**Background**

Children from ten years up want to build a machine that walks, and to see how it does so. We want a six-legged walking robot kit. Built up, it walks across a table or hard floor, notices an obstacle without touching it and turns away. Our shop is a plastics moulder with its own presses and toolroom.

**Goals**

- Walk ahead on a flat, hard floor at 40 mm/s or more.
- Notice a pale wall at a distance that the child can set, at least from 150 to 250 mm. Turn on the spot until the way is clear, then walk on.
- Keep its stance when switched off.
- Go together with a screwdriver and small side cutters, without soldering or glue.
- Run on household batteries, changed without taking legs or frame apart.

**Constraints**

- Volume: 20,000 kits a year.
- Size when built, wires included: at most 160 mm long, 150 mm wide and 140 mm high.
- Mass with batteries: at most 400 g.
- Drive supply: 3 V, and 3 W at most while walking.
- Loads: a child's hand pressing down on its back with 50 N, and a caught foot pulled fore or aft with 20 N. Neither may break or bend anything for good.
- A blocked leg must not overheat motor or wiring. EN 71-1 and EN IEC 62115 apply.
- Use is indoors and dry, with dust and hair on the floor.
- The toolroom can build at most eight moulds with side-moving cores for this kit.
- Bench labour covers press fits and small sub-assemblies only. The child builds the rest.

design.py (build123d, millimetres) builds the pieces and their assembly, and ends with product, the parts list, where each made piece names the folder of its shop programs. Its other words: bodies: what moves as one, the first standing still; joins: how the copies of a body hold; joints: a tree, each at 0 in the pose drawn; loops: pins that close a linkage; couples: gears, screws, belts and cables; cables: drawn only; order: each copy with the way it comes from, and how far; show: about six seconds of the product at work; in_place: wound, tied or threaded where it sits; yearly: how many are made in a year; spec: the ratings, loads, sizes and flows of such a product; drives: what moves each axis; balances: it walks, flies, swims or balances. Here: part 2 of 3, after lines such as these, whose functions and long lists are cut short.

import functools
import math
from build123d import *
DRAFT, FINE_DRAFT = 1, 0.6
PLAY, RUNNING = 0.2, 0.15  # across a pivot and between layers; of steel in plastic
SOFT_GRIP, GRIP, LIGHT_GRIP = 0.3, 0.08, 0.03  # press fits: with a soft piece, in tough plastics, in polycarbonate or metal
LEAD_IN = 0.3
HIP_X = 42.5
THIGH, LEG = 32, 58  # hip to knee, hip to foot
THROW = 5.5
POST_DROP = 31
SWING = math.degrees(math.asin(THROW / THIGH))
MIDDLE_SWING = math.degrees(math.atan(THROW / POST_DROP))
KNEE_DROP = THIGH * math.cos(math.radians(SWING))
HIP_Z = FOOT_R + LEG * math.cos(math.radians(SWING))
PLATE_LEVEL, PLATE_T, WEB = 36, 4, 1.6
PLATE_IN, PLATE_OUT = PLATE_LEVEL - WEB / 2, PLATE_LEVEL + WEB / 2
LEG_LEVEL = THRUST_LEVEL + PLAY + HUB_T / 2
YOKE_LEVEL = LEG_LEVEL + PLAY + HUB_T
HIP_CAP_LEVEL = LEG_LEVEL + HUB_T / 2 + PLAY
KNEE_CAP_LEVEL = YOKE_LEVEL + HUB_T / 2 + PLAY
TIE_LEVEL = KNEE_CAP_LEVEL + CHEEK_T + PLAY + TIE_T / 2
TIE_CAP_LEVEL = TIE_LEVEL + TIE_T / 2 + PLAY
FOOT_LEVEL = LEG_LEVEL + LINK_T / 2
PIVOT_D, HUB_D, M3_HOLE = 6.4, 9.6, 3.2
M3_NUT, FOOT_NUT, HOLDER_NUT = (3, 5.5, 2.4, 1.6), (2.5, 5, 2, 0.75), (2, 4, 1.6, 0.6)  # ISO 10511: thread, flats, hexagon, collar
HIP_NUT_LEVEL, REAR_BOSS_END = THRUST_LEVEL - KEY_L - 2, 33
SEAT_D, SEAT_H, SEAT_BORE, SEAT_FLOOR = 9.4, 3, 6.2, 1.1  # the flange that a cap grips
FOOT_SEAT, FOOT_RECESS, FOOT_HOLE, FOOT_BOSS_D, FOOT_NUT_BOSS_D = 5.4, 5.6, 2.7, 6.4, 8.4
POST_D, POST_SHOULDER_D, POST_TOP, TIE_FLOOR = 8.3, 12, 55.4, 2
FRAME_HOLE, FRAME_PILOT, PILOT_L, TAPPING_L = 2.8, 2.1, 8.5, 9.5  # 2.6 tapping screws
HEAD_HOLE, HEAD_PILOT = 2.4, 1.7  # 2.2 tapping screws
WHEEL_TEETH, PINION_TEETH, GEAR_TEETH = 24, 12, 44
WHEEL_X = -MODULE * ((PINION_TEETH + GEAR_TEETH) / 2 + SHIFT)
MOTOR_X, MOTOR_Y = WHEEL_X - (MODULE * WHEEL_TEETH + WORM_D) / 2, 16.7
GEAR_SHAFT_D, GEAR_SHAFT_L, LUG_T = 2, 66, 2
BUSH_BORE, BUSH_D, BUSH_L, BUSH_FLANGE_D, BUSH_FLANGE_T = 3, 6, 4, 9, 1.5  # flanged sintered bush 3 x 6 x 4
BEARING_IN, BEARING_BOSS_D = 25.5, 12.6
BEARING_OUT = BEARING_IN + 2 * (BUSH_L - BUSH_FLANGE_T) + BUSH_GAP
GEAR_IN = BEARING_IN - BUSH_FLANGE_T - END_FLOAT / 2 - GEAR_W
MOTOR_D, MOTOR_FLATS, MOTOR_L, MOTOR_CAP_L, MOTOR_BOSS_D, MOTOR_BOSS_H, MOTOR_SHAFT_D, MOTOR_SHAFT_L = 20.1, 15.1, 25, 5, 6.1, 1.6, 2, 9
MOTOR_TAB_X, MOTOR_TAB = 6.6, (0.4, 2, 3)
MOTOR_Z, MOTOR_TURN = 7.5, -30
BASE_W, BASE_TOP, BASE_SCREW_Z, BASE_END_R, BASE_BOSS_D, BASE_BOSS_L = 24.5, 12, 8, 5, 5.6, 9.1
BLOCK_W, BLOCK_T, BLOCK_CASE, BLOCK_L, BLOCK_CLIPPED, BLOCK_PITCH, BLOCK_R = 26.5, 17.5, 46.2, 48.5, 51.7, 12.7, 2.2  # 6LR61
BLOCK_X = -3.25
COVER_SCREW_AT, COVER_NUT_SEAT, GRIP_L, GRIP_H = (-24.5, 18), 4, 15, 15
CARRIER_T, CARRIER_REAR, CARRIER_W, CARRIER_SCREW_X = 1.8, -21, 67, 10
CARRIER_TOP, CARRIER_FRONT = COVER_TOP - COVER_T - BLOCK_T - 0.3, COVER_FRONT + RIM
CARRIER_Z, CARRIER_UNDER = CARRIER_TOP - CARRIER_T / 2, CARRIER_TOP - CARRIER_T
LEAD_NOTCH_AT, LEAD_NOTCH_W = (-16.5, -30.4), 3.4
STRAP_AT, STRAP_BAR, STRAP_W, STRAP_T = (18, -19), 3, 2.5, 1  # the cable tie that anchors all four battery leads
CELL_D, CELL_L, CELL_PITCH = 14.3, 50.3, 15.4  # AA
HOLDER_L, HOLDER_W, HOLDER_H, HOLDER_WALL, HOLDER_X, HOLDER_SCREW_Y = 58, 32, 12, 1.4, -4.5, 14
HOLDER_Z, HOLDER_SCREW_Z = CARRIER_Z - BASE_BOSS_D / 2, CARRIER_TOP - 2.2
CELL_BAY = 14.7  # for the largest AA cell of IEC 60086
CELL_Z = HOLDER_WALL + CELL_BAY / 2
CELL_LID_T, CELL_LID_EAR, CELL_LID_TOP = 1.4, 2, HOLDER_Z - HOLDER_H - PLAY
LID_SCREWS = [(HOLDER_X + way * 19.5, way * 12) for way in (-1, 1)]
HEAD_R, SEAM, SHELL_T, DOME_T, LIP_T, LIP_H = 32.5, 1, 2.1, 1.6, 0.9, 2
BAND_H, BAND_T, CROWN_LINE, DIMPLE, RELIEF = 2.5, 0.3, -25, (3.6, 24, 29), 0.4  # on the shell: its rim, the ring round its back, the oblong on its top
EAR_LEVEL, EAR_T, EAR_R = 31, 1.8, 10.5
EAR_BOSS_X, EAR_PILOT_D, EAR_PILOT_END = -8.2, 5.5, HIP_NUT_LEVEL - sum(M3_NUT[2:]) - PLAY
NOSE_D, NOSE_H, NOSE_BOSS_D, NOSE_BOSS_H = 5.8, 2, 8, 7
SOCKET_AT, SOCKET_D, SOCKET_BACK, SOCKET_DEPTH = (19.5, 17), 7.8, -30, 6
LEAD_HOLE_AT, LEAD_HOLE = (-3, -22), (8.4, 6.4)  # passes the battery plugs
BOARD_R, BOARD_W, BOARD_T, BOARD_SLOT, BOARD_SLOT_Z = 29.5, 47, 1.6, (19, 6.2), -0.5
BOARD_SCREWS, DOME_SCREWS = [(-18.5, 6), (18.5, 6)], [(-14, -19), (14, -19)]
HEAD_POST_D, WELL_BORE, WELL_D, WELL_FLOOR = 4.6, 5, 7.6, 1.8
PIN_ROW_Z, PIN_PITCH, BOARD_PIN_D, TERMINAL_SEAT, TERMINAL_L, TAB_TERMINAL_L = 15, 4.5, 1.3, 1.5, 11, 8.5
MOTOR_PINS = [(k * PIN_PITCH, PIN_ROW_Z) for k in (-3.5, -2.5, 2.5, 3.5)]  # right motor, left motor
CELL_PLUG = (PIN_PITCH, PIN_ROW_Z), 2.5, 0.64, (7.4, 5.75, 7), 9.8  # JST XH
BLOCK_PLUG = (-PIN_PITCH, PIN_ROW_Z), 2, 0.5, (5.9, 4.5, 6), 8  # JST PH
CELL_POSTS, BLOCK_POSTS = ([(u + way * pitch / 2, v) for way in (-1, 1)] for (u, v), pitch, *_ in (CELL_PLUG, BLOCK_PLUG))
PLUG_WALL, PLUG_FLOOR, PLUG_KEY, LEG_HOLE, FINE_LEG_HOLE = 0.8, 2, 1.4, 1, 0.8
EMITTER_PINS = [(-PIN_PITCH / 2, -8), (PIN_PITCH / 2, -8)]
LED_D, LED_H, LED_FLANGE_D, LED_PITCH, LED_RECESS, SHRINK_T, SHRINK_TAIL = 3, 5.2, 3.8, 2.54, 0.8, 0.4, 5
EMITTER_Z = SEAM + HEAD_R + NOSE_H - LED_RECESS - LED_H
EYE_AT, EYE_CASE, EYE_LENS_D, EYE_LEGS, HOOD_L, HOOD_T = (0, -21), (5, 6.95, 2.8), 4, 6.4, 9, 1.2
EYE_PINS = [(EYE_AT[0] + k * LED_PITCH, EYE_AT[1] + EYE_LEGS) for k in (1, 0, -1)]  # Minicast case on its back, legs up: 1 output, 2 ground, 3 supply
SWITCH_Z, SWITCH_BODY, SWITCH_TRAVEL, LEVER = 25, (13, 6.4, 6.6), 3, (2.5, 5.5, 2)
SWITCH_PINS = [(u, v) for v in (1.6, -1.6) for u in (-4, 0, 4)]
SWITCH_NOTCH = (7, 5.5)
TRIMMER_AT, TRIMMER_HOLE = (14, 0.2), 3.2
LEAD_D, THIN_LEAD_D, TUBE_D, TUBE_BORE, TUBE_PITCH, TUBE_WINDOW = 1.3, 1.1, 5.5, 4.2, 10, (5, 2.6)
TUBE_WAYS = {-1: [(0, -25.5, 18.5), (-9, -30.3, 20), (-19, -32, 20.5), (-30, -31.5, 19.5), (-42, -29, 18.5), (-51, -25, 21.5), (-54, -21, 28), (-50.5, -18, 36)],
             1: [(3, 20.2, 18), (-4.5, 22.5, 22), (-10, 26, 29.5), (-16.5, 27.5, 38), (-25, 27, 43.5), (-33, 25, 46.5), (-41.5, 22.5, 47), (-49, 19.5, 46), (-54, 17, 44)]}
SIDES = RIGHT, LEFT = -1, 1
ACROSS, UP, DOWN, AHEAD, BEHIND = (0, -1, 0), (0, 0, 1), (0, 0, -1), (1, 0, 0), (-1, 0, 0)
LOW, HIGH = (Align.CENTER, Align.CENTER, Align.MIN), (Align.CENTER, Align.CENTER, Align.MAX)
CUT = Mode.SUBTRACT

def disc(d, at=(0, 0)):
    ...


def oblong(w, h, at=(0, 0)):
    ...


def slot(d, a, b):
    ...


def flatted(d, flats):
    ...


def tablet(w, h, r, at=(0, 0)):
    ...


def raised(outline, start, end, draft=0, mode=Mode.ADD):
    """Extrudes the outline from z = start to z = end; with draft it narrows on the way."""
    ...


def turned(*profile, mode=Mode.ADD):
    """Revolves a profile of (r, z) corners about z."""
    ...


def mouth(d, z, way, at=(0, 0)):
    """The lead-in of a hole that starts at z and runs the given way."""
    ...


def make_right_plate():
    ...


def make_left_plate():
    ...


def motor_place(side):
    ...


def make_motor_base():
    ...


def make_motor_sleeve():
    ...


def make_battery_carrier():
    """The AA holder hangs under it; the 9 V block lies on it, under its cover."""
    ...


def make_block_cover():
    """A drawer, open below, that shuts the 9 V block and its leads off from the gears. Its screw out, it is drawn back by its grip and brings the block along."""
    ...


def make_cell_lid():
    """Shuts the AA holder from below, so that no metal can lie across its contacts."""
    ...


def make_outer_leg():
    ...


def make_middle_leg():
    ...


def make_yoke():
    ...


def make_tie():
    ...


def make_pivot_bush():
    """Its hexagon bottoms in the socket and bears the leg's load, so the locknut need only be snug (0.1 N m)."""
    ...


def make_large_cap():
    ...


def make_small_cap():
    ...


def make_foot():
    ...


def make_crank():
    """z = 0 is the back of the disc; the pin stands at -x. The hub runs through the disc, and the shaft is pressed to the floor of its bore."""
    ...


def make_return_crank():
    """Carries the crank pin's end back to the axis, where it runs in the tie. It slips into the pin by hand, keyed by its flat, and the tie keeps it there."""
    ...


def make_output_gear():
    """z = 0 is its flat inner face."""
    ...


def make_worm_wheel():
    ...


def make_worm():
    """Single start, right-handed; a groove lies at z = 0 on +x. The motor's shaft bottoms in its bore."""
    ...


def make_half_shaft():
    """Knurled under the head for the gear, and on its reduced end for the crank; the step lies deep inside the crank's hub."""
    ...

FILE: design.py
def make_gear_shaft():
    with BuildPart() as shaft:
        Cylinder(GEAR_SHAFT_D / 2, GEAR_SHAFT_L)
        chamfer(shaft.edges().filter_by(GeomType.CIRCLE), LEAD_IN)
    return shaft.part


# Head

def bowl(r, centre, rim, way, mode=Mode.ADD):
    """A hemisphere about z = centre that bulges the given way, carried on straight to z = rim."""
    with BuildSketch(Plane.XZ, mode=Mode.PRIVATE) as section:
        with BuildLine():
            Polyline((0, centre + way * r), (0, rim), (r, rim), *[(r, centre)] * (rim != centre))
            RadiusArc((r, centre), (0, centre + way * r), -way * r)
        make_face()
    revolve(section.sketch, Axis.Z, mode=mode)


def ear_place(side, level=EAR_LEVEL):
    """A plane on the outside of the shell's ear; its x points forward."""
    return Plane((side * level, 0, 0), x_dir=(0, 0, 1), z_dir=(side, 0, 0))


def socket_bore(side, mode=Mode.ADD):
    """A funnel, the seat that grips a lead sleeve, and the leads' way through the wall."""
    at, floor = (side * SOCKET_AT[0], SOCKET_AT[1]), SOCKET_BACK + SOCKET_DEPTH
    raised(disc(TUBE_D - SOFT_GRIP, at), floor, floor - 2.6, mode=mode)
    raised(disc(TUBE_D - SOFT_GRIP, at), floor - 2.6, SOCKET_BACK, -5 * DRAFT, mode)
    raised(disc(TUBE_BORE + 0.4, at), floor, -8, 1.5 * DRAFT, mode)


def make_rear_shell():
    inner, board_seat = HEAD_R - SHELL_T, SEAM - BOARD_T
    with BuildPart() as room:
        bowl(inner, 0, 0, -1)
        raised(disc(2 * inner), 0, SEAM + LIP_H, -FINE_DRAFT)
        for side in SIDES:
            extrude(ear_place(side, 0) * disc(2 * EAR_R + 2), HEAD_R - 5)
        raised(oblong(2 * (EAR_LEVEL - EAR_T + HEAD_R * math.tan(math.radians(FINE_DRAFT))), 3 * HEAD_R), HEAD_R, -HEAD_R, FINE_DRAFT, Mode.INTERSECT)
    with BuildPart() as posts:
        for at in BOARD_SCREWS + DOME_SCREWS:
            raised(disc(HEAD_POST_D + 0.6, at), -HEAD_R, board_seat, FINE_DRAFT)
            web = Rot(0, 0, math.degrees(math.atan2(at[1], at[0]))) * oblong(12, 1.7, (math.hypot(*at) + 6, 0))
            raised(web, -25, board_seat - 4, FINE_DRAFT)
        raised(oblong(1.7, 8, (0, HEAD_R)), -15, board_seat, FINE_DRAFT)  # backs the board behind the switch
        bowl(HEAD_R - SHELL_T / 2, 0, 0, -1, Mode.INTERSECT)
    with BuildPart() as ears:
        for side in SIDES:
            extrude(ear_place(side) * disc(2 * EAR_R), -EAR_T - 1)
        raised(oblong(2 * (EAR_LEVEL - EAR_T + HEAD_R * math.tan(math.radians(FINE_DRAFT))), 3 * HEAD_R), HEAD_R, -HEAD_R, FINE_DRAFT, CUT)
    with BuildPart() as dimple:
        raised(slot(DIMPLE[0], (0, DIMPLE[1]), (0, DIMPLE[2])), -HEAD_R, -5, FINE_DRAFT)
        bowl(HEAD_R - RELIEF, 0, 0, -1, CUT)
    crown = math.sqrt(HEAD_R ** 2 - CROWN_LINE ** 2) - RELIEF
    with BuildPart() as shell:
        bowl(HEAD_R, 0, SEAM, -1)
        add(dimple.part, mode=CUT)
        turned((crown, CROWN_LINE), (crown + 2, CROWN_LINE), (crown + 2, CROWN_LINE - 2), (crown - 0.1, CROWN_LINE - 2), mode=CUT)
        raised(disc(2 * (HEAD_R + BAND_T)), SEAM - BAND_H, SEAM)
        raised(disc(2 * (inner + LIP_T)), SEAM, SEAM + LIP_H, FINE_DRAFT)
        Box(2 * EAR_LEVEL, 3 * HEAD_R, 3 * HEAD_R, mode=Mode.INTERSECT)
        for side in SIDES:
            raised(disc(SOCKET_D, (side * SOCKET_AT[0], SOCKET_AT[1])), SOCKET_BACK, -10, -1.5 * DRAFT)
        add(room.part, mode=CUT)
        add(ears.part)
        add(posts.part)
        for side in SIDES:
            socket_bore(side, CUT)
            # each ear has a pilot, which also shuts the hip's locknut in, and a boss for its own screw
            for x, d, end, bore in (0, EAR_PILOT_D, EAR_PILOT_END, M3_HOLE), (EAR_BOSS_X, BASE_BOSS_D, PLATE_IN, FRAME_PILOT):
                extrude(ear_place(side, EAR_LEVEL - 1) * disc(d, (x, 0)), end - EAR_LEVEL + 1, taper=FINE_DRAFT)
                extrude(ear_place(side, end) * disc(bore, (x, 0)), EAR_LEVEL - EAR_T - 1 - end, mode=CUT)
        raised(tablet(*LEAD_HOLE, 1, LEAD_HOLE_AT), -HEAD_R, -10, DRAFT, CUT)
        for at in BOARD_SCREWS + DOME_SCREWS:
            raised(disc(HEAD_PILOT + 0.1, at), board_seat, board_seat - 9, FINE_DRAFT, CUT)
    return shell.part


def make_dome():
    """z = 0 is its rim. The nose stands beyond the emitter's tip and takes the knocks."""
    inner, seat, nose, back = HEAD_R - DOME_T, EMITTER_Z - SEAM + 1 + SHRINK_T, HEAD_R + NOSE_H, HEAD_R - NOSE_BOSS_H
    with BuildPart() as fittings:
        for at in DOME_SCREWS:
            raised(disc(WELL_D + 0.6, at), HEAD_R, 0, FINE_DRAFT)
        bowl(HEAD_R - DOME_T / 2, 0, 0, 1, Mode.INTERSECT)
    with BuildPart() as dome:
        bowl(HEAD_R, 0, 0, 1)
        bowl(inner, 0, 0, 1, CUT)
        raised(disc(2 * (HEAD_R - SHELL_T + LIP_T) + PLAY), 0, LIP_H + PLAY, DRAFT, CUT)
        add(fittings.part)
        raised(disc(NOSE_BOSS_D), HEAD_R - DOME_T / 2, back, DRAFT)
        raised(disc(NOSE_D), inner, nose, 2 * DRAFT)
        fillet(dome.faces().sort_by(Axis.Z)[-1].edges(), 0.4)
        for side in SIDES:
            extrude(ear_place(side, EAR_LEVEL - 4) * disc(2 * (EAR_R + PLAY), (-SEAM, 0)), 8, mode=CUT)
        raised(dome_notch(), 0, SWITCH_NOTCH[1], DRAFT, CUT)
        for at in DOME_SCREWS:
            raised(disc(WELL_BORE + 0.6, at), HEAD_R, WELL_FLOOR, FINE_DRAFT, CUT)
            raised(disc(HEAD_HOLE, at), 0, WELL_FLOOR, mode=CUT)
        raised(disc(TRIMMER_HOLE, TRIMMER_AT), HEAD_R / 2, HEAD_R, mode=CUT)  # for a screwdriver that sets the range
        # seat that grips the emitter by its sleeve
        raised(disc(LED_FLANGE_D + 2 * SHRINK_T + PLAY), back, seat, DRAFT, CUT)
        mouth(LED_FLANGE_D + 2 * SHRINK_T + PLAY, back, 1)
        raised(disc(LED_D + 2 * SHRINK_T - GRIP), seat, nose, mode=CUT)
    return dome.part


def dome_notch():
    return oblong(SWITCH_NOTCH[0], 6, (0, HEAD_R - 1))


def board_outline():
    with BuildSketch(mode=Mode.PRIVATE) as outline:
        Circle(BOARD_R)
        Rectangle(BOARD_W, 2 * BOARD_R + 1, mode=Mode.INTERSECT)
        with Locations((0, BOARD_SLOT_Z)):
            SlotOverall(*BOARD_SLOT, mode=CUT)
    return outline.sketch


def make_board():
    with BuildPart() as board:
        raised(board_outline(), 0, BOARD_T)
        with Locations(*BOARD_SCREWS, *DOME_SCREWS):
            Hole(HEAD_HOLE / 2)
        with Locations(*MOTOR_PINS, *EMITTER_PINS):
            Hole(BOARD_PIN_D / 2 + 0.05)
        with Locations(*[(u, SWITCH_Z + v) for u, v in SWITCH_PINS], *EYE_PINS, *CELL_POSTS):
            Hole(LEG_HOLE / 2)
        with Locations(*BLOCK_POSTS):
            Hole(FINE_LEG_HOLE / 2)
    return board.part


def eye_case(more=0):
    """The receiver's case, with its lens at the origin."""
    w, h, _ = EYE_CASE
    return oblong(w + more, h + more, (0, (h - w) / 2))


def make_sensor_hood():
    """Narrows the receiver's view to what lies ahead."""
    face, bore = EYE_CASE[2], EYE_LENS_D + 0.4
    with BuildPart() as hood:
        raised(eye_case(2 * HOOD_T), 0, face + HOOD_T, DRAFT)
        raised(disc(bore + 2 * HOOD_T), face, HOOD_L, DRAFT)
        raised(eye_case(-SOFT_GRIP), 0, face, mode=CUT)
        raised(disc(bore), face, HOOD_L, -DRAFT, CUT)
        raised(oblong(EYE_CASE[0] - 2 * SOFT_GRIP, EYE_LEGS, (0, EYE_LEGS)), 0, face / 2, mode=CUT)  # for the legs
    return hood.part


# Bought parts

def pan_screw(d, length, head_d, head_h, point):
    """Cross-recessed pan head; z = 0 is the face that bears."""
    with BuildPart() as screw:
        with BuildSketch(Plane.XZ):
            with BuildLine():
                crown = head_d * 0.25, head_h
                Polyline(crown, (0, head_h), (0, -length), (point[0] / 2, -length), (d / 2, point[1] - length), (d / 2, 0), (head_d / 2, 0), (head_d / 2, head_h * 0.45))
                TangentArc(crown, (head_d / 2, head_h * 0.45), tangent=(1, -0.1))
            make_face()
        revolve(axis=Axis.Z)
        for turn in (0, 90):
            with BuildSketch(Plane.XZ.rotated((0, 0, turn))):
                Polygon((-0.3 * head_d, head_h), (-0.2, head_h * 0.25), (0.2, head_h * 0.25), (0.3 * head_d, head_h), align=None)
            extrude(amount=0.11 * d, both=True, mode=CUT)
    return screw.part


def make_pivot_screw():
    return pan_screw(3, 16, 5.6, 2.4, (2.3, 0.35))


def make_foot_screw():
    return pan_screw(2.5, 12, 5, 2.1, (1.9, 0.3))


def make_frame_screw():
    return pan_screw(2.6, TAPPING_L, 4.9, 2.15, (0.5, 2.1))


def make_head_screw():
    return pan_screw(2.2, TAPPING_L, 4.2, 1.8, (0.4, 1.75))


def make_holder_screw():
    return pan_screw(2, 6, 4, 1.6, (1.5, 0.25))


def make_nut(d, flats, height, collar):
    with BuildPart() as nut:
        with BuildSketch():
            RegularPolygon(flats / 2, 6, major_radius=False)
        extrude(amount=height)
        corner, c = flats * 0.6, flats * 0.07
        turned((0, 0), (flats / 2, 0), (corner, c), (corner, height - c), (flats / 2, height), (0, height), mode=Mode.INTERSECT)
        raised(disc(flats - 0.3), height, height + collar, 14)  # holds the nylon ring
        Hole(d / 2)
    return nut.part


def make_bronze_bush():
    with BuildPart() as bush:
        raised(disc(BUSH_D), BUSH_FLANGE_T - BUSH_L, 0)
        raised(disc(BUSH_FLANGE_D), 0, BUSH_FLANGE_T)
        Hole(BUSH_BORE / 2)
        rims = bush.edges().filter_by(GeomType.CIRCLE).group_by(Axis.Z)
        chamfer(rims[0] + rims[-1], 0.2)
    return bush.part


def make_motor():
    """The can stands on z = 0 with its shaft downward."""
    with BuildPart() as motor:
        raised(flatted(MOTOR_D, MOTOR_FLATS), 0, MOTOR_L - MOTOR_CAP_L)
        fillet(motor.faces().sort_by(Axis.Z)[0].edges(), 0.9)
        raised(disc(MOTOR_BOSS_D), 0, -MOTOR_BOSS_H)
        raised(disc(MOTOR_BOSS_D), MOTOR_L - MOTOR_CAP_L, MOTOR_L + 1.5)  # rear bearing
        Hole(MOTOR_SHAFT_D / 2 + 0.02)
    return motor.part


def make_motor_end_cap():
    with BuildPart() as cap:
        raised(flatted(MOTOR_D - 0.2, MOTOR_FLATS - 0.2), MOTOR_L - MOTOR_CAP_L, MOTOR_L)
        Hole(MOTOR_BOSS_D / 2)
        with Locations(*[(way * MOTOR_TAB_X, 0, MOTOR_L) for way in SIDES]):
            Box(*MOTOR_TAB, align=LOW)
    return cap.part


def make_motor_shaft():
    with BuildPart() as shaft:
        raised(disc(MOTOR_SHAFT_D), -MOTOR_SHAFT_L, MOTOR_L + 1.7)
        chamfer(shaft.edges().filter_by(GeomType.CIRCLE), 0.2)
    return shaft.part


def make_tab_terminal():
    with BuildPart() as terminal:
        Box(1.2, MOTOR_TAB[1] + 0.9, 4.5, align=LOW)
        fillet(terminal.edges().filter_by(Axis.Z), 0.4)
        Box(MOTOR_TAB[0] - LIGHT_GRIP, *MOTOR_TAB[1:], align=LOW, mode=CUT)
        raised(oblong(0.6, 1.6), 4.5, 5.5)
        raised(disc(1.8), 5.5, TAB_TERMINAL_L)
    return terminal.part


def make_board_pin():
    r = BOARD_PIN_D / 2
    with BuildPart() as pin:
        turned((0, -BOARD_T - 1), (r, -BOARD_T - 1), (r, 0), (1.1, 0), (1.1, TERMINAL_SEAT), (r, TERMINAL_SEAT), (r, 6.7), (r - LEAD_IN, 7), (0, 7))
    return pin.part


def make_pin_terminal():
    r = (BOARD_PIN_D - LIGHT_GRIP) / 2
    with BuildPart() as terminal:
        turned((r, 0), (1.05, 0), (1.05, 6), (0.6, 6.5), (0.6, 7.2), (0.85, 7.4), (0.85, 9), (1.05, 9.2), (1.05, TERMINAL_L), (0, TERMINAL_L), (0, 5.7), (r, 5.7))
        raised(oblong(0.15, 2, (0, 1)), 0, 5.7, mode=CUT)  # the seam lets it spring
    return terminal.part


def make_emitter():
    """Its flange stands on z = 0."""
    with BuildPart() as diode:
        bowl(LED_D / 2, LED_H - LED_D / 2, 1, 1)
        raised(disc(LED_FLANGE_D), 0, 1)
        with Locations(*[(way * LED_PITCH / 2, 0) for way in SIDES]):
            Box(0.5, 0.5, 3, align=HIGH)
    return diode.part


def make_emitter_sleeve():
    """Black tube, shrunk on and pinched shut round the leads: it runs out to the end of the nose, so no light enters the dome."""
    body, flange, t, end = LED_D / 2, LED_FLANGE_D / 2, SHRINK_T, LED_H + LED_RECESS
    legs = [(way * LED_PITCH / 2, 0) for way in SIDES]
    with BuildPart() as sleeve:
        turned((0, -t), (flange + t, -t), (flange + t, 1 + t), (body + t, 1 + t), (body + t, end), (body, end), (body, 1), (flange, 1), (flange, 0), (0, 0))
        raised(slot(THIN_LEAD_D + 2 * t, *legs), -t, -SHRINK_TAIL)
        for at in legs:
            raised(disc(THIN_LEAD_D, at), 0, -SHRINK_TAIL, mode=CUT)
    return sleeve.part


def make_receiver():
    """It lies on its back, with its three legs bent down into the board."""
    w, h, face = EYE_CASE
    with BuildPart() as receiver:
        raised(eye_case(), 0, face)
        bowl(EYE_LENS_D / 2, face, face, 1)
        for k in (-1, 0, 1):
            root = k * (w / 2 - 0.6), h - w / 2
            raised(slot(0.5, (root[0], root[1] - 0.3), (root[0], EYE_LEGS - 0.5)), 0.8, 1.1)
            raised(slot(0.5, (root[0], EYE_LEGS - 0.5), (k * LED_PITCH, EYE_LEGS)), 0.8, 1.1)
            raised(disc(0.5, (k * LED_PITCH, EYE_LEGS)), 0.8, -3)
    return receiver.part


def make_socket(pitch, post, size, _):
    w, d, h = size
    with BuildPart() as socket:
        Box(w, d, h, align=LOW)
        raised(oblong(w - 2 * PLUG_WALL, d - 2 * PLUG_WALL), PLUG_FLOOR, h, mode=CUT)
        raised(oblong(PLUG_KEY + PLAY, d, (0, -d / 2)), PLUG_FLOOR, h, mode=CUT)
        for way in SIDES:
            raised(oblong(post, post, (way * pitch / 2, 0)), -3, h - 1)
    return socket.part


def make_plug(pitch, post, size, mated):
    w, d, h = size
    with BuildPart() as plug:
        raised(oblong(w - 2 * PLUG_WALL + LIGHT_GRIP, d - 2 * PLUG_WALL + LIGHT_GRIP), PLUG_FLOOR, mated)
        raised(oblong(PLUG_KEY, d / 2, (0, -d / 4)), PLUG_FLOOR, mated)
        raised(oblong(w - 0.1, d - 2 * PLUG_WALL + LIGHT_GRIP), mated - 1, mated)
        for way in SIDES:
            raised(oblong(post, post, (way * pitch / 2, 0)), PLUG_FLOOR, h - 0.5, mode=CUT)
    return plug.part


def make_cable_tie():
    """Drawn round the carrier's bar, whose underside is z = 0, and the leads under it; the tail is cut off."""
    high = CARRIER_T + 2 * LEAD_D
    with BuildPart() as strap:
        with BuildSketch(Plane.XZ):
            with Locations((0, CARRIER_T - high / 2)):
                RectangleRounded(STRAP_BAR + 2 * STRAP_T, high + 2 * STRAP_T, STRAP_T)
                Rectangle(STRAP_BAR, high, mode=CUT)
        extrude(amount=STRAP_W / 2, both=True)
        with Locations((0, 0, CARRIER_T + STRAP_T / 2)):
            Box(5, 4.7, 3.6, align=LOW)
    return strap.part


def make_switch():
    with BuildPart() as switch:
        Box(*SWITCH_BODY, align=LOW)
        with Locations((0, SWITCH_BODY[1] / 2, SWITCH_BODY[2] / 2)):
            Box(LEVER[0] + SWITCH_TRAVEL, 4, LEVER[2] + 0.1, mode=CUT)
        with Locations(*SWITCH_PINS):
            Box(0.6, 0.4, 3, align=HIGH)
    return switch.part


def make_switch_lever():
    with BuildPart() as lever:
        with Locations((-SWITCH_TRAVEL / 2, SWITCH_BODY[1] / 2 - 1.95, SWITCH_BODY[2] / 2)):
            Box(LEVER[0], LEVER[1] + 1.95, LEVER[2], align=(Align.CENTER, Align.MIN, Align.CENTER))
    return lever.part


def make_block():
    with BuildPart() as block:
        Box(BLOCK_W, BLOCK_T, BLOCK_CASE, align=LOW)
        fillet(block.edges().filter_by(Axis.Z), BLOCK_R)
        for way, d in (1, 5.8), (-1, 8.2):
            raised(disc(d, (way * BLOCK_PITCH / 2, 0)), BLOCK_CASE, BLOCK_L)
    return block.part


def make_block_clip():
    with BuildPart() as clip:
        with BuildSketch(Plane.XY.offset(BLOCK_CASE)):
            RectangleRounded(26, 13, 4)
        extrude(amount=BLOCK_CLIPPED - BLOCK_CASE)
        fillet(clip.faces().sort_by(Axis.Z)[-1].edges(), 1.2)
        for way, d in (1, 5.8), (-1, 8.2):
            raised(disc(d, (way * BLOCK_PITCH / 2, 0)), BLOCK_CASE, BLOCK_L, mode=CUT)
    return clip.part


def cell_place(way):
    """In the holder; the cell's minus end is at z = 0."""
    return Pos(way * CELL_PITCH / 2, way * (HOLDER_L / 2 - HOLDER_WALL - 0.4 - CELL_L), CELL_Z) * Rot(-90 * way, 0, 0)


def make_cell_holder():
    with BuildPart() as holder:
        Box(HOLDER_W, HOLDER_L, HOLDER_H, align=LOW)
        fillet(holder.edges().filter_by(Axis.Z), 1)
        for way in SIDES:
            extrude(Plane.XZ * disc(CELL_BAY, (way * CELL_PITCH / 2, CELL_Z)), HOLDER_L / 2 - HOLDER_WALL, both=True, mode=CUT)
            raised(disc(9, (0, way * HOLDER_SCREW_Y)), HOLDER_WALL, HOLDER_H, mode=CUT)
            raised(disc(2.2, (0, way * HOLDER_SCREW_Y)), 0, HOLDER_WALL, mode=CUT)
        with Locations((0, 0, HOLDER_H)):  # room for fingers
            Box(2 * HOLDER_W, 16, HOLDER_H, mode=CUT)
    return holder.part


def make_cell_contacts():
    room = HOLDER_L - 2 * HOLDER_WALL - 0.8 - CELL_L  # the springs are 8 long when free
    coil = Helix(room / 4, room - 0.1, 3.5, center=(0, 0, -room), cone_angle=-20)
    with BuildPart() as pair:
        with BuildSketch(Plane(coil @ 0, z_dir=coil % 0)):
            Circle(0.3)
        sweep(path=coil, is_frenet=True)
        raised(oblong(8.5, 5.5), -room, -room - 0.4)
        raised(oblong(8.5, 5.5), CELL_L, CELL_L + 0.4)
    with BuildPart() as contacts:
        with Locations(*[cell_place(way) for way in SIDES]):
            add(pair.part)
    return contacts.part


def make_cell():
    r = CELL_D / 2
    with BuildPart() as cell:
        turned((0, 0), (r - 0.4, 0), (r, 0.5), (r, CELL_L - 1.7), (r - 0.4, CELL_L - 1.2), (2.55, CELL_L - 1.2), (2.55, CELL_L), (0, CELL_L))
    return cell.part


def tube_way(side):
    """The lead sleeve's middle line outside its socket."""
    points = [Vector(HIP_X + SOCKET_BACK - 1, side * SOCKET_AT[0], SOCKET_AT[1]), *map(Vector, TUBE_WAYS[side])]
    return Edge.make_spline(points, [Vector(-1, 0, 0), (points[-1] - points[-2]).normalized()])


def tube_frame(way, distance):
    """A plane on the sleeve's line: x along it, z toward its upper row of windows."""
    along = way.tangent_at(distance / way.length)
    outward = Vector(0, -0.85, 0.5)
    return Plane(way.position_at(distance / way.length), x_dir=along, z_dir=outward - along * along.dot(outward))


def make_lead_sleeve(side):
    way = tube_way(side)
    with BuildPart() as sleeve:
        with BuildSketch(Plane(way @ 0, z_dir=way % 0)) as ring:
            Circle(TUBE_D / 2)
            Circle(TUBE_BORE / 2, mode=CUT)
        sweep(path=way)
        extrude(ring.sketch, SOCKET_DEPTH + 1, dir=(1, 0, 0))
        with Locations(*[tube_frame(way, k * TUBE_PITCH / 2 - 1).location * Rot(180 * (k - 1), 0, 0) for k in range(1, int(2 * way.length / TUBE_PITCH))]):
            with Locations((0, 0, TUBE_D / 2)):
                Box(*TUBE_WINDOW, TUBE_D / 2 + 1, mode=CUT)
    return sleeve.part


# Places

BODY = Pos(0, 0, HIP_Z)
HEAD = BODY * Plane((HIP_X, 0, 0), x_dir=(0, 1, 0), z_dir=(1, 0, 0)).location
BOARD_TOP = HEAD * Pos(0, 0, SEAM)
HOLDER = BODY * Pos(HOLDER_X, 0, HOLDER_Z) * Rot(0, 180, 0)
BLOCK = BODY * Pos(BLOCK_X, BLOCK_CLIPPED / 2, CARRIER_TOP + BLOCK_T / 2) * Rot(90, 0, 0)
INWARD = Rot(180, 0, 0)


def outward(side, x, z, level):
    """For a piece whose z points away from the middle plane."""
    return BODY * Pos(x, side * level, z) * Rot(0, 0, 90 + 90 * side) * Rot(90, 0, 0)


def hanging(side, x, swing):
    """For a leg, which lies the same way round on both sides; swing carries its foot forward."""
    return BODY * Pos(x, side * LEG_LEVEL, 0) * Rot(90, 0, 0) * Rot(0, 0, swing)


def point(place, *at):
    return [round(v, 3) for v in (place * Pos(*at)).position] if at else [round(v, 3) for v in place.position]


# The right crank pin stands at the rear, the left one at the front. Lists run right rear, right front, left rear, left front.
HIPS = [(side, x) for side in SIDES for x in (-HIP_X, HIP_X)]
OUTER_LEGS = [hanging(side, x, side * SWING) for side, x in HIPS]
MIDDLE_LEGS = [hanging(side, side * THROW, -side * MIDDLE_SWING) for side in SIDES]
KNEES = [(side, x + side * THROW, -KNEE_DROP) for side, x in HIPS]
FEET = [(side, point(leg, 0, -LEG, 0)[0], point(leg, 0, -LEG, 0)[2] - HIP_Z) for side, leg in zip([side for side, _ in HIPS] + list(SIDES), OUTER_LEGS + MIDDLE_LEGS)]
WITH_LEG = [Rot(0, 0, -SWING)] * len(HIPS) + [Rot(0, 0, MIDDLE_SWING)] * len(SIDES)  # a hexagon turns with the leg that it sits in
PIVOTS = [outward(side, x, 0, HIP_CAP_LEVEL) for side, x in HIPS] + [outward(*knee, KNEE_CAP_LEVEL) * turn for knee, turn in zip(KNEES, WITH_LEG)]
FRAME_SCREWS = [(MOTOR_X, BASE_SCREW_Z), (-CARRIER_SCREW_X, CARRIER_Z), (CARRIER_SCREW_X, CARRIER_Z), (HIP_X + EAR_BOSS_X, 0)]
MOTORS = [BODY * Pos(0, 0, MOTOR_Z) * motor_place(side) for side in SIDES]
TABS = [motor * Pos(way * MOTOR_TAB_X, 0, MOTOR_L + 0.5) for motor in MOTORS for way in (1, -1)]
PINS = [BOARD_TOP * Pos(*at) for at in MOTOR_PINS + EMITTER_PINS]

if __name__ == "__main__":
    outer_leg, middle_leg, yoke, tie, foot = make_outer_leg(), make_middle_leg(), make_yoke(), make_tie(), make_foot()
    pivot_bush, large_cap, small_cap, motor_sleeve = make_pivot_bush(), make_large_cap(), make_small_cap(), make_motor_sleeve()
    crank, return_crank, output_gear, half_shaft = make_crank(), make_return_crank(), make_output_gear(), make_half_shaft()
    worm, worm_wheel, bronze_bush = make_worm(), make_worm_wheel(), make_bronze_bush()
    motor, end_cap, motor_shaft, cell = make_motor(), make_motor_end_cap(), make_motor_shaft(), make_cell()
    tab_terminal, board_pin, pin_terminal = make_tab_terminal(), make_board_pin(), make_pin_terminal()
    pivot_screw, foot_screw, frame_screw, head_screw = make_pivot_screw(), make_foot_screw(), make_frame_screw(), make_head_screw()
    locknut, foot_nut, holder_nut, holder_screw = make_nut(*M3_NUT), make_nut(*FOOT_NUT), make_nut(*HOLDER_NUT), make_holder_screw()
    on_seat = Pos(0, 0, SEAT_FLOOR)
    assembly = Compound(children=[
        BODY * make_motor_base(),  # Motor base-1
        outward(RIGHT, 0, 0, 0) * make_right_plate(),  # Right plate-1
        outward(LEFT, 0, 0, 0) * make_left_plate(),  # Left plate-1
        BODY * make_battery_carrier(),  # Battery carrier-1
        *[outward(side, *at, PLATE_OUT) * frame_screw for side in SIDES for at in FRAME_SCREWS],  # Frame screw
        *[place * motor for place in MOTORS],  # Motor
        *[place * end_cap for place in MOTORS],  # Motor end cap
        *[place * motor_shaft for place in MOTORS],  # Motor shaft
        *[place * Pos(0, 0, BASE_TOP - MOTOR_Z) * motor_sleeve for place in MOTORS],  # Motor sleeve
        *[BODY * Pos(MOTOR_X, side * MOTOR_Y) * worm for side in SIDES],  # Worm
        outward(RIGHT, WHEEL_X, 0, 0) * make_gear_shaft(),  # Gear shaft-1
        *[outward(side, WHEEL_X, 0, MOTOR_Y) * worm_wheel for side in SIDES],  # Worm wheel
        *[outward(side, 0, 0, GEAR_IN) * output_gear for side in SIDES],  # Output gear
        *[outward(side, 0, 0, GEAR_IN) * half_shaft for side in SIDES],  # Half shaft
        *[place * bronze_bush for side in SIDES for place in (outward(side, 0, 0, BEARING_IN) * INWARD, outward(side, 0, 0, BEARING_OUT))],  # Bronze bush
        *[outward(side, 0, 0, PLATE_IN) * crank for side in SIDES],  # Crank
        *[outward(side, 0, 0, KNEE_CAP_LEVEL) * return_crank for side in SIDES],  # Return crank
        *[place * outer_leg for place in OUTER_LEGS],  # Outer leg
        *[place * middle_leg for place in MIDDLE_LEGS],  # Middle leg
        *[outward(side, side * THROW, -KNEE_DROP, YOKE_LEVEL) * yoke for side in SIDES],  # Yoke
        *[outward(side, 0, 0, TIE_LEVEL) * tie for side in SIDES],  # Tie
        *[outward(side, 0, -POST_DROP, POST_TOP + TIE_FLOOR) * frame_screw for side in SIDES],  # Tie screw
        *[place * pivot_bush for place in PIVOTS],  # Pivot bush
        *[place * on_seat * pivot_screw for place in PIVOTS[0:4:2]],  # Rear hip screw
        *[place * on_seat * pivot_screw for place in PIVOTS[1:4:2]],  # Front hip screw
        *[place * on_seat * pivot_screw for place in PIVOTS[4:]],  # Knee screw
        *[outward(side, x, 0, HIP_NUT_LEVEL) * INWARD * locknut for side, x in HIPS],  # Locknut
        *[outward(*knee, LEG_LEVEL - WEB / 2) * turn * INWARD * locknut for knee, turn in zip(KNEES, WITH_LEG)],  # Locknut
        *[place * large_cap for place in PIVOTS[:4] + [outward(side, 0, 0, TIE_CAP_LEVEL) for side in SIDES]],  # Large cap
        *[place * small_cap for place in PIVOTS[4:] + [outward(side, 0, -POST_DROP, TIE_CAP_LEVEL) for side in SIDES]],  # Small cap
        *[outward(*at, FOOT_LEVEL) * foot for at in FEET],  # Foot
        *[outward(*at, FOOT_LEVEL + FOOT_SEAT) * foot_screw for at in FEET],  # Foot screw
        *[outward(*at, LEG_LEVEL - WEB / 2) * turn * INWARD * foot_nut for at, turn in zip(FEET, WITH_LEG)],  # Foot nut
        HOLDER * make_cell_holder(),  # Cell holder-1
        HOLDER * make_cell_contacts(),  # Cell contacts-1
        *[HOLDER * cell_place(way) * cell for way in SIDES],  # Cell
        *[BODY * Pos(HOLDER_X, side * HOLDER_SCREW_Y, HOLDER_SCREW_Z) * holder_screw for side in SIDES],  # Holder screw
        *[HOLDER * Pos(0, side * HOLDER_SCREW_Y, HOLDER_WALL) * holder_nut for side in SIDES],  # Holder nut
        BLOCK * make_block(),  # Block battery-1
        BLOCK * make_block_clip(),  # Battery clip-1
        BODY * make_block_cover(),  # Block cover-1
        BODY * Pos(*COVER_SCREW_AT, HOLDER_Z) * INWARD * foot_screw,  # Cover screw-1
        BODY * Pos(*COVER_SCREW_AT, CARRIER_TOP + COVER_NUT_SEAT) * foot_nut,  # Cover nut-1
        BODY * make_cell_lid(),  # Cell lid-1
        *[BODY * Pos(*at, CELL_LID_TOP - CELL_LID_EAR) * INWARD * frame_screw for at in LID_SCREWS],  # Lid screw
        BODY * Pos(*STRAP_AT, CARRIER_UNDER) * make_cable_tie(),  # Cable tie-1
        HEAD * make_rear_shell(),  # Rear shell-1
        BOARD_TOP * make_dome(),  # Dome-1
        BOARD_TOP * Pos(0, 0, -BOARD_T) * make_board(),  # Board-1
        *[BOARD_TOP * Pos(*at) * head_screw for at in BOARD_SCREWS],  # Board screw
        *[BOARD_TOP * Pos(*at, WELL_FLOOR) * head_screw for at in DOME_SCREWS],  # Dome screw
        BOARD_TOP * Pos(0, SWITCH_Z) * make_switch(),  # Switch-1
        BOARD_TOP * Pos(0, SWITCH_Z) * make_switch_lever(),  # Switch lever-1
        BOARD_TOP * Pos(*EYE_AT) * make_receiver(),  # Receiver-1
        BOARD_TOP * Pos(*EYE_AT) * make_sensor_hood(),  # Sensor hood-1
        HEAD * Pos(0, 0, EMITTER_Z) * make_emitter(),  # Emitter-1
        HEAD * Pos(0, 0, EMITTER_Z) * make_emitter_sleeve(),  # Emitter sleeve-1
        BOARD_TOP * Pos(*CELL_PLUG[0]) * make_socket(*CELL_PLUG[1:]),  # Cell socket-1
        BOARD_TOP * Pos(*CELL_PLUG[0]) * make_plug(*CELL_PLUG[1:]),  # Cell plug-1
        BOARD_TOP * Pos(*BLOCK_PLUG[0]) * make_socket(*BLOCK_PLUG[1:]),  # Block socket-1
        BOARD_TOP * Pos(*BLOCK_PLUG[0]) * make_plug(*BLOCK_PLUG[1:]),  # Block plug-1
        *[place * board_pin for place in PINS],  # Board pin
        *[place * Pos(0, 0, TERMINAL_SEAT) * pin_terminal for place in PINS],  # Pin terminal
        *[place * tab_terminal for place in TABS],  # Tab terminal
        BODY * make_lead_sleeve(RIGHT),  # Right lead sleeve-1

        BODY * make_lead_sleeve(LEFT),  # Left lead sleeve-1
    ])


# Supply rails
#   3 V: two AA cells, by the larger keyed plug and one pole of the switch; then a resettable fuse for each motor (0.5 A hold, 1 A trip, 0.15 ohm).
#        A motor takes about 0.3 A walking, 0.5 A at most, and 1.6 A stalled, which trips its own fuse.
#   9 V: the block, by the smaller keyed plug, a diode, the other pole and a 0.1 A fuse; 12 mA for the gates and the 5 V regulator. The switch is the only stop.
#   5 V: regulated from the 9 V; 8 mA for the two timers, the emitter and the receiver.
# Left motor: four-transistor bridge, blue and orange leads. Right motor: one transistor, green and yellow leads.
# Both worms are right-handed, so both motors turn the same way to walk ahead: blue and green are then plus, each on its motor's front tab.
# Emitter: the first timer's 38 kHz, thin yellow and green leads; the trimmer sets its current, and so the range (100 to 300 mm).
# Receiver: soldered to the board and tuned to 38 kHz. Its echo fires the second timer, which reverses the left motor until 1.8 s after the way is clear.

def on(place, at, way):
    """A point of a lead and its direction there."""
    return ["frame", point(place, *at), [round(v, 3) for v in ((place * Pos(*way)).position - place.position).normalized()]]


def from_pin(k):
    """From a terminal or plug on the board, round under the dome and back through the slot."""
    terminals = [(*at, TERMINAL_SEAT + TERMINAL_L) for at in MOTOR_PINS]
    row = [*terminals[:2], *[(*at, BLOCK_PLUG[-1]) for at in BLOCK_POSTS], *[(*at, CELL_PLUG[-1]) for at in CELL_POSTS], *terminals[2:]]
    (u, v, top), through, reach = row[k], (k - 3.5) * 2, 18.5 + 1.5 * (k % 3)
    return [on(BOARD_TOP, (u, v, top), (0, 0, 1)), on(BOARD_TOP, ((u + through) / 2, (v + BOARD_SLOT_Z) / 2, reach), (through - u, BOARD_SLOT_Z - v, 0)),
            on(BOARD_TOP, (through, BOARD_SLOT_Z, 11), (0, 0, -1)), on(BOARD_TOP, (through, BOARD_SLOT_Z, -BOARD_T), (0, 0, -1))]


def motor_lead(k, side, way, tab, loop):
    line, socket = tube_way(side), (side * SOCKET_AT[0], SOCKET_AT[1])
    frames = [tube_frame(line, line.length * n / 10).location for n in range(11)]
    beside = 0.8 * way * Plane(frames[0]).y_dir
    inside = [on(HEAD, (socket[0] + beside.Y, socket[1] + beside.Z, z), (0, 0, -1)) for z in (-14.5, -24)]
    across = on(HEAD, (side * 12.5 + beside.Y, 9.5 + beside.Z, -7.5), (side * 0.65, 0.75, -0.1))
    return [*from_pin(k), across, *inside, *[on(BODY * frame, (0, 0.8 * way, 0), (1, 0, 0)) for frame in frames],
            *[on(BODY, *step) for step in loop], on(TABS[tab], (0, 0, TAB_TERMINAL_L), (0, 0, -1))]


def abreast(way, row, *stations):
    """One lead of a pair, in the given row of its bundle. A station is a point, the direction there, and the side on which the pair's leads lie."""
    return [on(BODY * Plane(at, x_dir=along, z_dir=side).location, (0, row * LEAD_D / 2, way * LEAD_D / 2), (1, 0, 0)) for at, along, side in stations]


def to_strap(k, way, row):
    """From a battery plug, out of the shell and through the cable tie."""
    (u, v), (x, y), z = LEAD_HOLE_AT, STRAP_AT, CARRIER_UNDER - LEAD_D
    return [*from_pin(k), *abreast(way, row, ((HIP_X - 9, u / 2, v / 2), (-0.4, 0, -1), (-1, 0, 0.4)), ((x + 5.5, u, v), BEHIND, UP), ((x + 3, u, v), BEHIND, UP),
                                   ((x - 2, u, v - 5.5), DOWN, BEHIND), *[((x, y + step, z), ACROSS, BEHIND) for step in (7, 0, -4)])]


def block_lead(k, way):
    """Under the carrier, up through its notch and round a loop inside the cover: 75 of slack, for 45 of the cover's travel."""
    (x, y), left, under, middle = LEAD_NOTCH_AT, (0, 1, 0), HOLDER_Z - 2.3, CARRIER_TOP + BLOCK_T / 2
    clip_x, clip_y, turn = BLOCK_X - 13, BLOCK_CLIPPED / 2 - BLOCK_CASE - 3, BLOCK_X + 6.5
    return [*to_strap(k, way, 1), *abreast(way, 0, ((STRAP_AT[0] - 6, y, under), BEHIND, left), ((x + 5, y, under), BEHIND, left), ((x, y, CARRIER_Z), UP, left),
                                           ((x + 5, y, middle - 4.5), AHEAD, left), ((turn, y + 0.4, middle - 4.5), AHEAD, left), ((turn + 5, y + 0.4, middle + 0.5), UP, left),
                                           ((turn, y + 0.4, middle + 5.5), BEHIND, left), ((clip_x, y + 0.2, middle + 5.5), BEHIND, left),
                                           ((clip_x - 5, (y + clip_y) / 2, middle + 2.75), (0, 1, -0.8), AHEAD), ((clip_x, clip_y, middle), AHEAD, ACROSS))]


def cell_lead(k, way):
    end_y, z = -HOLDER_L / 2 - LEAD_D / 2, HOLDER_Z - 6.5 + 0.9 * way
    return [*to_strap(k, way, -1), on(BODY, (STRAP_AT[0] - 6, end_y - 0.3, z), BEHIND), on(BODY, (HOLDER_X - way * CELL_PITCH / 2, end_y, z), BEHIND)]


def emitter_lead(k, way):
    """A loop of slack, so that the dome can be held off while the terminals are pushed on."""
    apart, u = 0.7 * way, way * LED_PITCH / 2
    loop = [((-7, -12 - apart, 20 + apart), (-1, -0.3, 0.1)), ((-17, -11.5, 17.5 + apart), (-0.8, 0.5, -0.4)), ((-23, -3, 15 + apart), (0, 1, 0)),
            ((-17, 2, 16.5 + apart), (1, -0.1, 0.2)), ((-7 + apart, -1.5, 18 + apart), (1, 0.1, 0.2)), ((u, 0, EMITTER_Z - SHRINK_TAIL), (0, 0, 1)), ((u, 0, EMITTER_Z - 3), (0, 0, 1))]
    return [on(PINS[k], (0, 0, TERMINAL_SEAT + TERMINAL_L), (0, 0, 1)), *[on(HEAD, *step) for step in loop]]


def lead(colour, through, d=LEAD_D):
    return {"d": d, "finish": f"{colour} plastic", "through": through}


GREEN, YELLOW, BLUE, ORANGE, RED, BLACK = "#2a9d78", "#efe04a", "#2458b0", "#f3a24c", "#c8321e", "black"
TINTED = "translucent #45b522 plastic"


def made(name, material, finish):
    return {name: {"folder": name.lower().replace(" ", "_"), "material": material, "finish": finish}}


def bought(name, what, material, finish, grams, **more):
    return {name: {"bought": what, "material": material, "finish": finish, "grams": grams, **more}}


def copies(name, *numbers):
    return [f"{name}-{n}" for n in numbers]


def put(names, way=None, travel=None):
    return {"put": names, **({"from": list(way), "travel": travel} if way else {})}


NAMES = {RIGHT: "right", LEFT: "left"}
NUMBERED = list(enumerate(SIDES, 1))


def side_bodies(n, side):
    leg = lambda k: [f"Outer leg-{k}", f"Pivot bush-{k + 4}", f"Knee screw-{k}", f"Locknut-{k + 4}", f"Small cap-{k}", f"Foot-{k}", f"Foot screw-{k}", f"Foot nut-{k}"]
    parts = {"worm": [f"Motor shaft-{n}", f"Worm-{n}"], "wheel": [f"Worm wheel-{n}"],
             "crank": [f"Crank-{n}", f"Half shaft-{n}", f"Output gear-{n}", f"Return crank-{n}", f"Large cap-{n + 4}"],
             "middle leg": [f"Middle leg-{n}", f"Foot-{n + 4}", f"Foot screw-{n + 4}", f"Foot nut-{n + 4}"],
             "rear leg": leg(2 * n - 1), "front leg": leg(2 * n), "yoke": [f"Yoke-{n}"]}
    return {f"{NAMES[side]} {name}": members for name, members in parts.items()}


def side_joints(n, side):
    s = NAMES[side]
    hinge = lambda name, parent, body, at, axis=ACROSS: {"name": f"{s} {name}", "type": "hinge", "on": parent, "moves": f"{s} {body}", "at": at, "axis": axis}
    swing = lambda way: {"range": sorted([0, round(way * 2 * SWING, 1)])}  # the crank's throw sets it
    return [hinge("crank", "frame", "crank", point(outward(side, 0, 0, BEARING_OUT))),
            hinge("wheel", "frame", "wheel", point(outward(side, WHEEL_X, 0, MOTOR_Y))),
            hinge("motor", "frame", "worm", point(MOTORS[n - 1]), UP),
            hinge("crank pin", f"{s} crank", "middle leg", point(MIDDLE_LEGS[n - 1])),
            hinge("rear hip", "frame", "rear leg", point(OUTER_LEGS[2 * n - 2])) | swing(-side),
            hinge("front hip", "frame", "front leg", point(OUTER_LEGS[2 * n - 1])) | swing(-side),
            hinge("front knee", f"{s} front leg", "yoke", point(outward(*KNEES[2 * n - 1], YOKE_LEVEL))) | swing(side)]


def side_loops(n, side):
    s = NAMES[side]
    return [{"between": [f"{s} yoke", f"{s} rear leg"], "at": point(outward(*KNEES[2 * n - 2], YOKE_LEVEL)), "axis": ACROSS},
            {"between": [f"{s} yoke", f"{s} crank"], "type": "slot", "at": point(outward(side, side * THROW, 0, YOKE_LEVEL)), "axis": ACROSS, "along": UP},
            {"between": [f"{s} middle leg", "frame"], "type": "slot", "at": point(outward(side, 0, -POST_DROP, LEG_LEVEL)), "axis": ACROSS, "along": [side * THROW, 0, POST_DROP]}]


def side_couples(n, side):
    s = NAMES[side]
    return [{"follows": f"{s} wheel", "drive": f"{s} motor", "ratio": 1 / WHEEL_TEETH, "between": [f"Worm wheel-{n}", f"Worm-{n}"]},
            {"follows": f"{s} crank", "drive": f"{s} wheel", "ratio": -PINION_TEETH / GEAR_TEETH, "between": [f"Output gear-{n}", f"Worm wheel-{n}"]}]


def strides(right, left, seconds):
    """Runs the motors until each side has made so many strides."""
    stride = -360 * WHEEL_TEETH * GEAR_TEETH / PINION_TEETH
    return {"move": {"right motor": right * stride, "left motor": left * stride}, "seconds": seconds, "steady": True}


def side_joins(n, side):
    plate = f"{NAMES[side].title()} plate-1"
    # The bronze bushes are trapped between gear and crank, whatever their fit.
    return [[f"Worm-{n}", f"Motor shaft-{n}", "press"],  # on the shaft's knurl, which is drawn plain
            [f"Motor sleeve-{n}", "Motor base-1", "snap"],
            [f"Output gear-{n}", f"Half shaft-{n}", "press"], [f"Crank-{n}", f"Half shaft-{n}", "press"],
            [f"Large cap-{n + 4}", f"Return crank-{n}", "snap"], [f"Small cap-{n + 4}", f"Tie-{n}", "snap"],
            [f"{NAMES[side].title()} lead sleeve-1", "Rear shell-1", "press"], [f"Cell-{n}", "Cell holder-1", "snap"],
            *[join for k in (2 * n - 1, 2 * n) for join in ([f"Bronze bush-{k}", plate, "press"], [f"Tab terminal-{k}", f"Motor end cap-{n}", "press"],
                                                             [f"Large cap-{k}", f"Pivot bush-{k}", "snap"], [f"Small cap-{k}", f"Pivot bush-{k + 4}", "snap"])]]


def side_groups(n, side):
    s, out, inn = NAMES[side], (0, side, 0), (0, -side, 0)
    footed = lambda leg, k: {"group": f"leg {k}", "steps": [put([leg]), put([f"Foot-{k}"], out, 10), put([f"Foot nut-{k}"], inn, 6), put([f"Foot screw-{k}"], out, 18)]}
    return [{"group": f"{s} motor", "steps": [put([f"Motor-{n}", f"Motor end cap-{n}", f"Motor shaft-{n}"]), put([f"Worm-{n}"], DOWN, 12)]},
            {"group": f"{s} gear", "steps": [put([f"Output gear-{n}"]), put([f"Half shaft-{n}"], inn, 26)]},
            {"group": f"{s} side", "steps": [put([f"{s.title()} plate-1"]), put([f"Bronze bush-{2 * n - 1}"], inn, 8), put([f"Bronze bush-{2 * n}"], out, 14),
                                             put([f"@{s} gear"], inn, 26), put([f"Crank-{n}"], out, 14), put(copies("Locknut", 2 * n - 1, 2 * n), inn, 10)]},
            footed(f"Outer leg-{2 * n - 1}", 2 * n - 1), footed(f"Outer leg-{2 * n}", 2 * n), footed(f"Middle leg-{n}", n + 4)]


def leg_steps(n, side):
    out, inn, pair = (0, side, 0), (0, -side, 0), (2 * n - 1, 2 * n)
    knees = [k + 4 for k in pair]
    return [*[put([f"@leg {k}"], out, 20) for k in (*pair, n + 4)],
            put(copies("Pivot bush", *pair), out, 12), put([f"Rear hip screw-{n}", f"Front hip screw-{n}"], out, 22),
            put([f"Yoke-{n}"], out, 14), put(copies("Pivot bush", *knees), out, 12), put(copies("Locknut", *knees), inn, 6), put(copies("Knee screw", *pair), out, 22),
            put([f"Return crank-{n}"], out, 10), put([f"Tie-{n}"], out, 16), put([f"Tie screw-{n}"], out, 18),
            put(copies("Large cap", *pair, n + 4) + copies("Small cap", *pair, n + 4), out, 10)]


MOTOR_UNIT, SWITCH_UNIT = "toy motor, 130 size, 3 V, 12000 rpm, knurled shaft, tabs on the end cap", "slide switch DPDT, right angle, 3 mm travel, 12 V 3 A"
HOLDER_UNIT, TUBE_UNIT = "battery holder 2 x AA, 58 x 32, leads, 3 V", "slotted cable sleeve 5.5 mm, cut to length"

product = {
    "name": "Six-legged walking robot kit",
    "yearly": 20000,
    "pieces": {
        **made("Right plate", "PC", TINTED), **made("Left plate", "PC", TINTED),
        **made("Motor base", "PC", TINTED), **made("Battery carrier", "PC", TINTED), **made("Block cover", "PC", TINTED), **made("Cell lid", "PC", TINTED), **made("Motor sleeve", "PC", TINTED),
        **made("Outer leg", "PC", TINTED), **made("Middle leg", "PC", TINTED), **made("Yoke", "PC", TINTED), **made("Tie", "PC", TINTED),
        **made("Worm", "PA6", "white plastic"), **made("Worm wheel", "acetal (POM)", "white plastic"), **made("Output gear", "PA6", "white plastic"),
        **made("Gear shaft", "stainless steel 304", "stainless steel"), **made("Half shaft", "stainless steel 304", "stainless steel"),
        **made("Crank", "acetal (POM)", "#dcebdf plastic"), **made("Return crank", "acetal (POM)", "#dcebdf plastic"), **made("Pivot bush", "acetal (POM)", "white plastic"),
        **made("Large cap", "TPE", "white plastic"), **made("Small cap", "TPE", "white plastic"), **made("Foot", "TPE", "white plastic"),
        **made("Rear shell", "PP", "#ececec plastic"), **made("Dome", "PC", "clear #b4ec1e plastic"), **made("Sensor hood", "TPE", "black plastic"),
        **made("Board", "FR4", "dark green plastic"),
        "Frame screw": {"bought": "TAPPING 2.6x9.5"}, "Tie screw": {"bought": "TAPPING 2.6x9.5"}, "Lid screw": {"bought": "TAPPING 2.6x9.5"},
        "Board screw": {"bought": "TAPPING 2.2x9.5"}, "Dome screw": {"bought": "TAPPING 2.2x9.5"},
        "Rear hip screw": {"bought": "ISO7045 M3x16"}, "Front hip screw": {"bought": "ISO7045 M3x16"}, "Knee screw": {"bought": "ISO7045 M3x16"},
        "Foot screw": {"bought": "ISO7045 M2.5x12"}, "Cover screw": {"bought": "ISO7045 M2.5x12"}, "Holder screw": {"bought": "ISO7045 M2x6"},
        "Locknut": {"bought": "ISO10511 M3"}, "Foot nut": {"bought": "ISO10511 M2.5"}, "Cover nut": {"bought": "ISO10511 M2.5"}, "Holder nut": {"bought": "ISO10511 M2"},
        "Cell": {"bought": "CELL AA", "grams": 23},
        **bought("Bronze bush", "flanged sintered bush 3 x 6 x 4, flange 9 x 1.5", "sintered bronze", "bronze", 0.9),
        **bought("Motor", MOTOR_UNIT, "steel", "zinc steel", 14.5), **bought("Motor end cap", MOTOR_UNIT, "PA6", "black plastic", 1.5),
        **bought("Motor shaft", MOTOR_UNIT, "steel", "steel", 0.9),
        **bought("Cell holder", HOLDER_UNIT, "PP", "black plastic", 6), **bought("Cell contacts", HOLDER_UNIT, "spring steel", "nickel", 0.9, flexible=True),
        **bought("Block battery", "9 V battery 6LR61 alkaline, 0.55 Ah", "steel case with cells", "dark grey paint", 46),
        **bought("Battery clip", "snap clip for a 9 V battery, with leads", "PVC", "#5a2018 plastic", 2.4),
        **bought("Switch", SWITCH_UNIT, "zinc steel", "zinc steel", 1.2), **bought("Switch lever", SWITCH_UNIT, "acetal (POM)", "black plastic", 0.1),
        **bought("Emitter", "infrared LED 3 mm, 940 nm, 20 mA, 0.03 W, with leads", "epoxy", "clear", 0.15),
        **bought("Emitter sleeve", "heat-shrink tube 4.8 / 2.4, opaque black, cut to 12", "LDPE", "black plastic", 0.06, flexible=True),
        **bought("Receiver", "infrared presence sensor TSSP58038, 38 kHz, fixed gain, daylight filter, 5 V 1 mA", "epoxy", "black plastic", 0.3),
        **bought("Cell socket", "keyed header JST XH, 2 poles, 3 A", "PA6", "white plastic", 0.25), **bought("Cell plug", "keyed plug JST XH with crimp contacts, 2 poles, 3 A", "PA6", "white plastic", 0.2),
        **bought("Block socket", "keyed header JST PH, 2 poles, 2 A", "PA6", "white plastic", 0.15), **bought("Block plug", "keyed plug JST PH with crimp contacts, 2 poles, 2 A", "PA6", "white plastic", 0.1),
        **bought("Cable tie", "cable tie 2.5 x 100, nylon, 80 N", "PA6", "black plastic", 0.15, flexible=True),
        **bought("Board pin", "solder pin 1.3 mm", "brass", "nickel", 0.13),
        **bought("Pin terminal", "crimp receptacle for 1.3 mm pins, 3 A", "brass", "nickel", 0.15),
        **bought("Tab terminal", "crimp receptacle for 2 x 0.4 mm tabs, 3 A", "brass", "nickel", 0.15),
        **bought("Right lead sleeve", TUBE_UNIT + " 95", "LDPE", "white plastic", 0.7, flexible=True),
        **bought("Left lead sleeve", TUBE_UNIT + " 90", "LDPE", "white plastic", 0.7, flexible=True),
    },
    "bodies": {"frame": ["Motor base-1"], "switch lever": ["Switch lever-1"], **side_bodies(1, RIGHT), **side_bodies(2, LEFT)},
    "joins": [*side_joins(1, RIGHT), *side_joins(2, LEFT),
              ["Cover nut-1", "Block cover-1", "press"], ["Cable tie-1", "Battery carrier-1", "tie"],
              ["Battery clip-1", "Block battery-1", "press"],  # two snap studs, drawn plain
              *[[f"{name}-1", "Board-1", "solder"] for name in ("Switch", "Receiver", "Cell socket", "Block socket")],
              ["Cell plug-1", "Cell socket-1", "press"], ["Block plug-1", "Block socket-1", "press"],  # their latching ribs are drawn plain
              ["Sensor hood-1", "Receiver-1", "press"], ["Emitter sleeve-1", "Emitter-1", "press"], ["Emitter sleeve-1", "Dome-1", "press"],
              *[join for k in range(1, len(PINS) + 1) for join in ([f"Board pin-{k}", "Board-1", "solder"], [f"Pin terminal-{k}", f"Board pin-{k}", "press"])]],
    "joints": [*side_joints(1, RIGHT), *side_joints(2, LEFT),
               {"name": "switch", "type": "slide", "on": "frame", "moves": "switch lever", "at": point(BOARD_TOP, 0, SWITCH_Z, SWITCH_BODY[2] / 2), "axis": [0, 1, 0], "range": [0, SWITCH_TRAVEL]}],
    "loops": [*side_loops(1, RIGHT), *side_loops(2, LEFT)],
    "couples": [*side_couples(1, RIGHT), *side_couples(2, LEFT)],
    "drives": [{"joint": f"{NAMES[side]} motor", "by": [f"Motor-{n}", f"Motor shaft-{n}"], "rated": 0.0007, "peak": 0.0026, "speed": 57600} for n, side in NUMBERED],
    "balances": True,  # it walks; without power it stands on three feet or more
    "cables": [
        lead(GREEN, motor_lead(0, RIGHT, 1, 0, [((-44, -17.5, 43), (0.7, 0, 0.7)), ((-25, -18.5, 52), (1, -0.1, 0))])),
        lead(YELLOW, motor_lead(1, RIGHT, -1, 1, [((-42, -14.5, 43.5), (0.85, 0.2, 0.5)), ((-33, -13.4, 46.3), (1, 0, 0))])),
        lead(BLACK, block_lead(2, -1)), lead(RED, block_lead(3, 1)), lead(RED, cell_lead(4, -1)), lead(BLACK, cell_lead(5, 1)),
        lead(BLUE, motor_lead(6, LEFT, 1, 2, [((-58, 11, 38.5), (0.1, -0.75, -0.65)), ((-49, 6.5, 35.5), (1, 0, 0.1)), ((-34, 10, 41), (0.85, 0.1, 0.5)), ((-22, 12.5, 46.5), (1, 0.15, 0))])),
        lead(ORANGE, motor_lead(7, LEFT, -1, 3, [((-63.5, 15, 33), (-0.1, 0, -1)), ((-54, 16, 23.8), (1, 0.1, 0)), ((-42, 18.5, 34), (0.5, 0.1, 0.85)), ((-32.8, 19.8, 46), (1, 0, 0))])),
        lead(YELLOW, emitter_lead(4, -1), THIN_LEAD_D), lead(GREEN, emitter_lead(5, 1), THIN_LEAD_D),
    ],
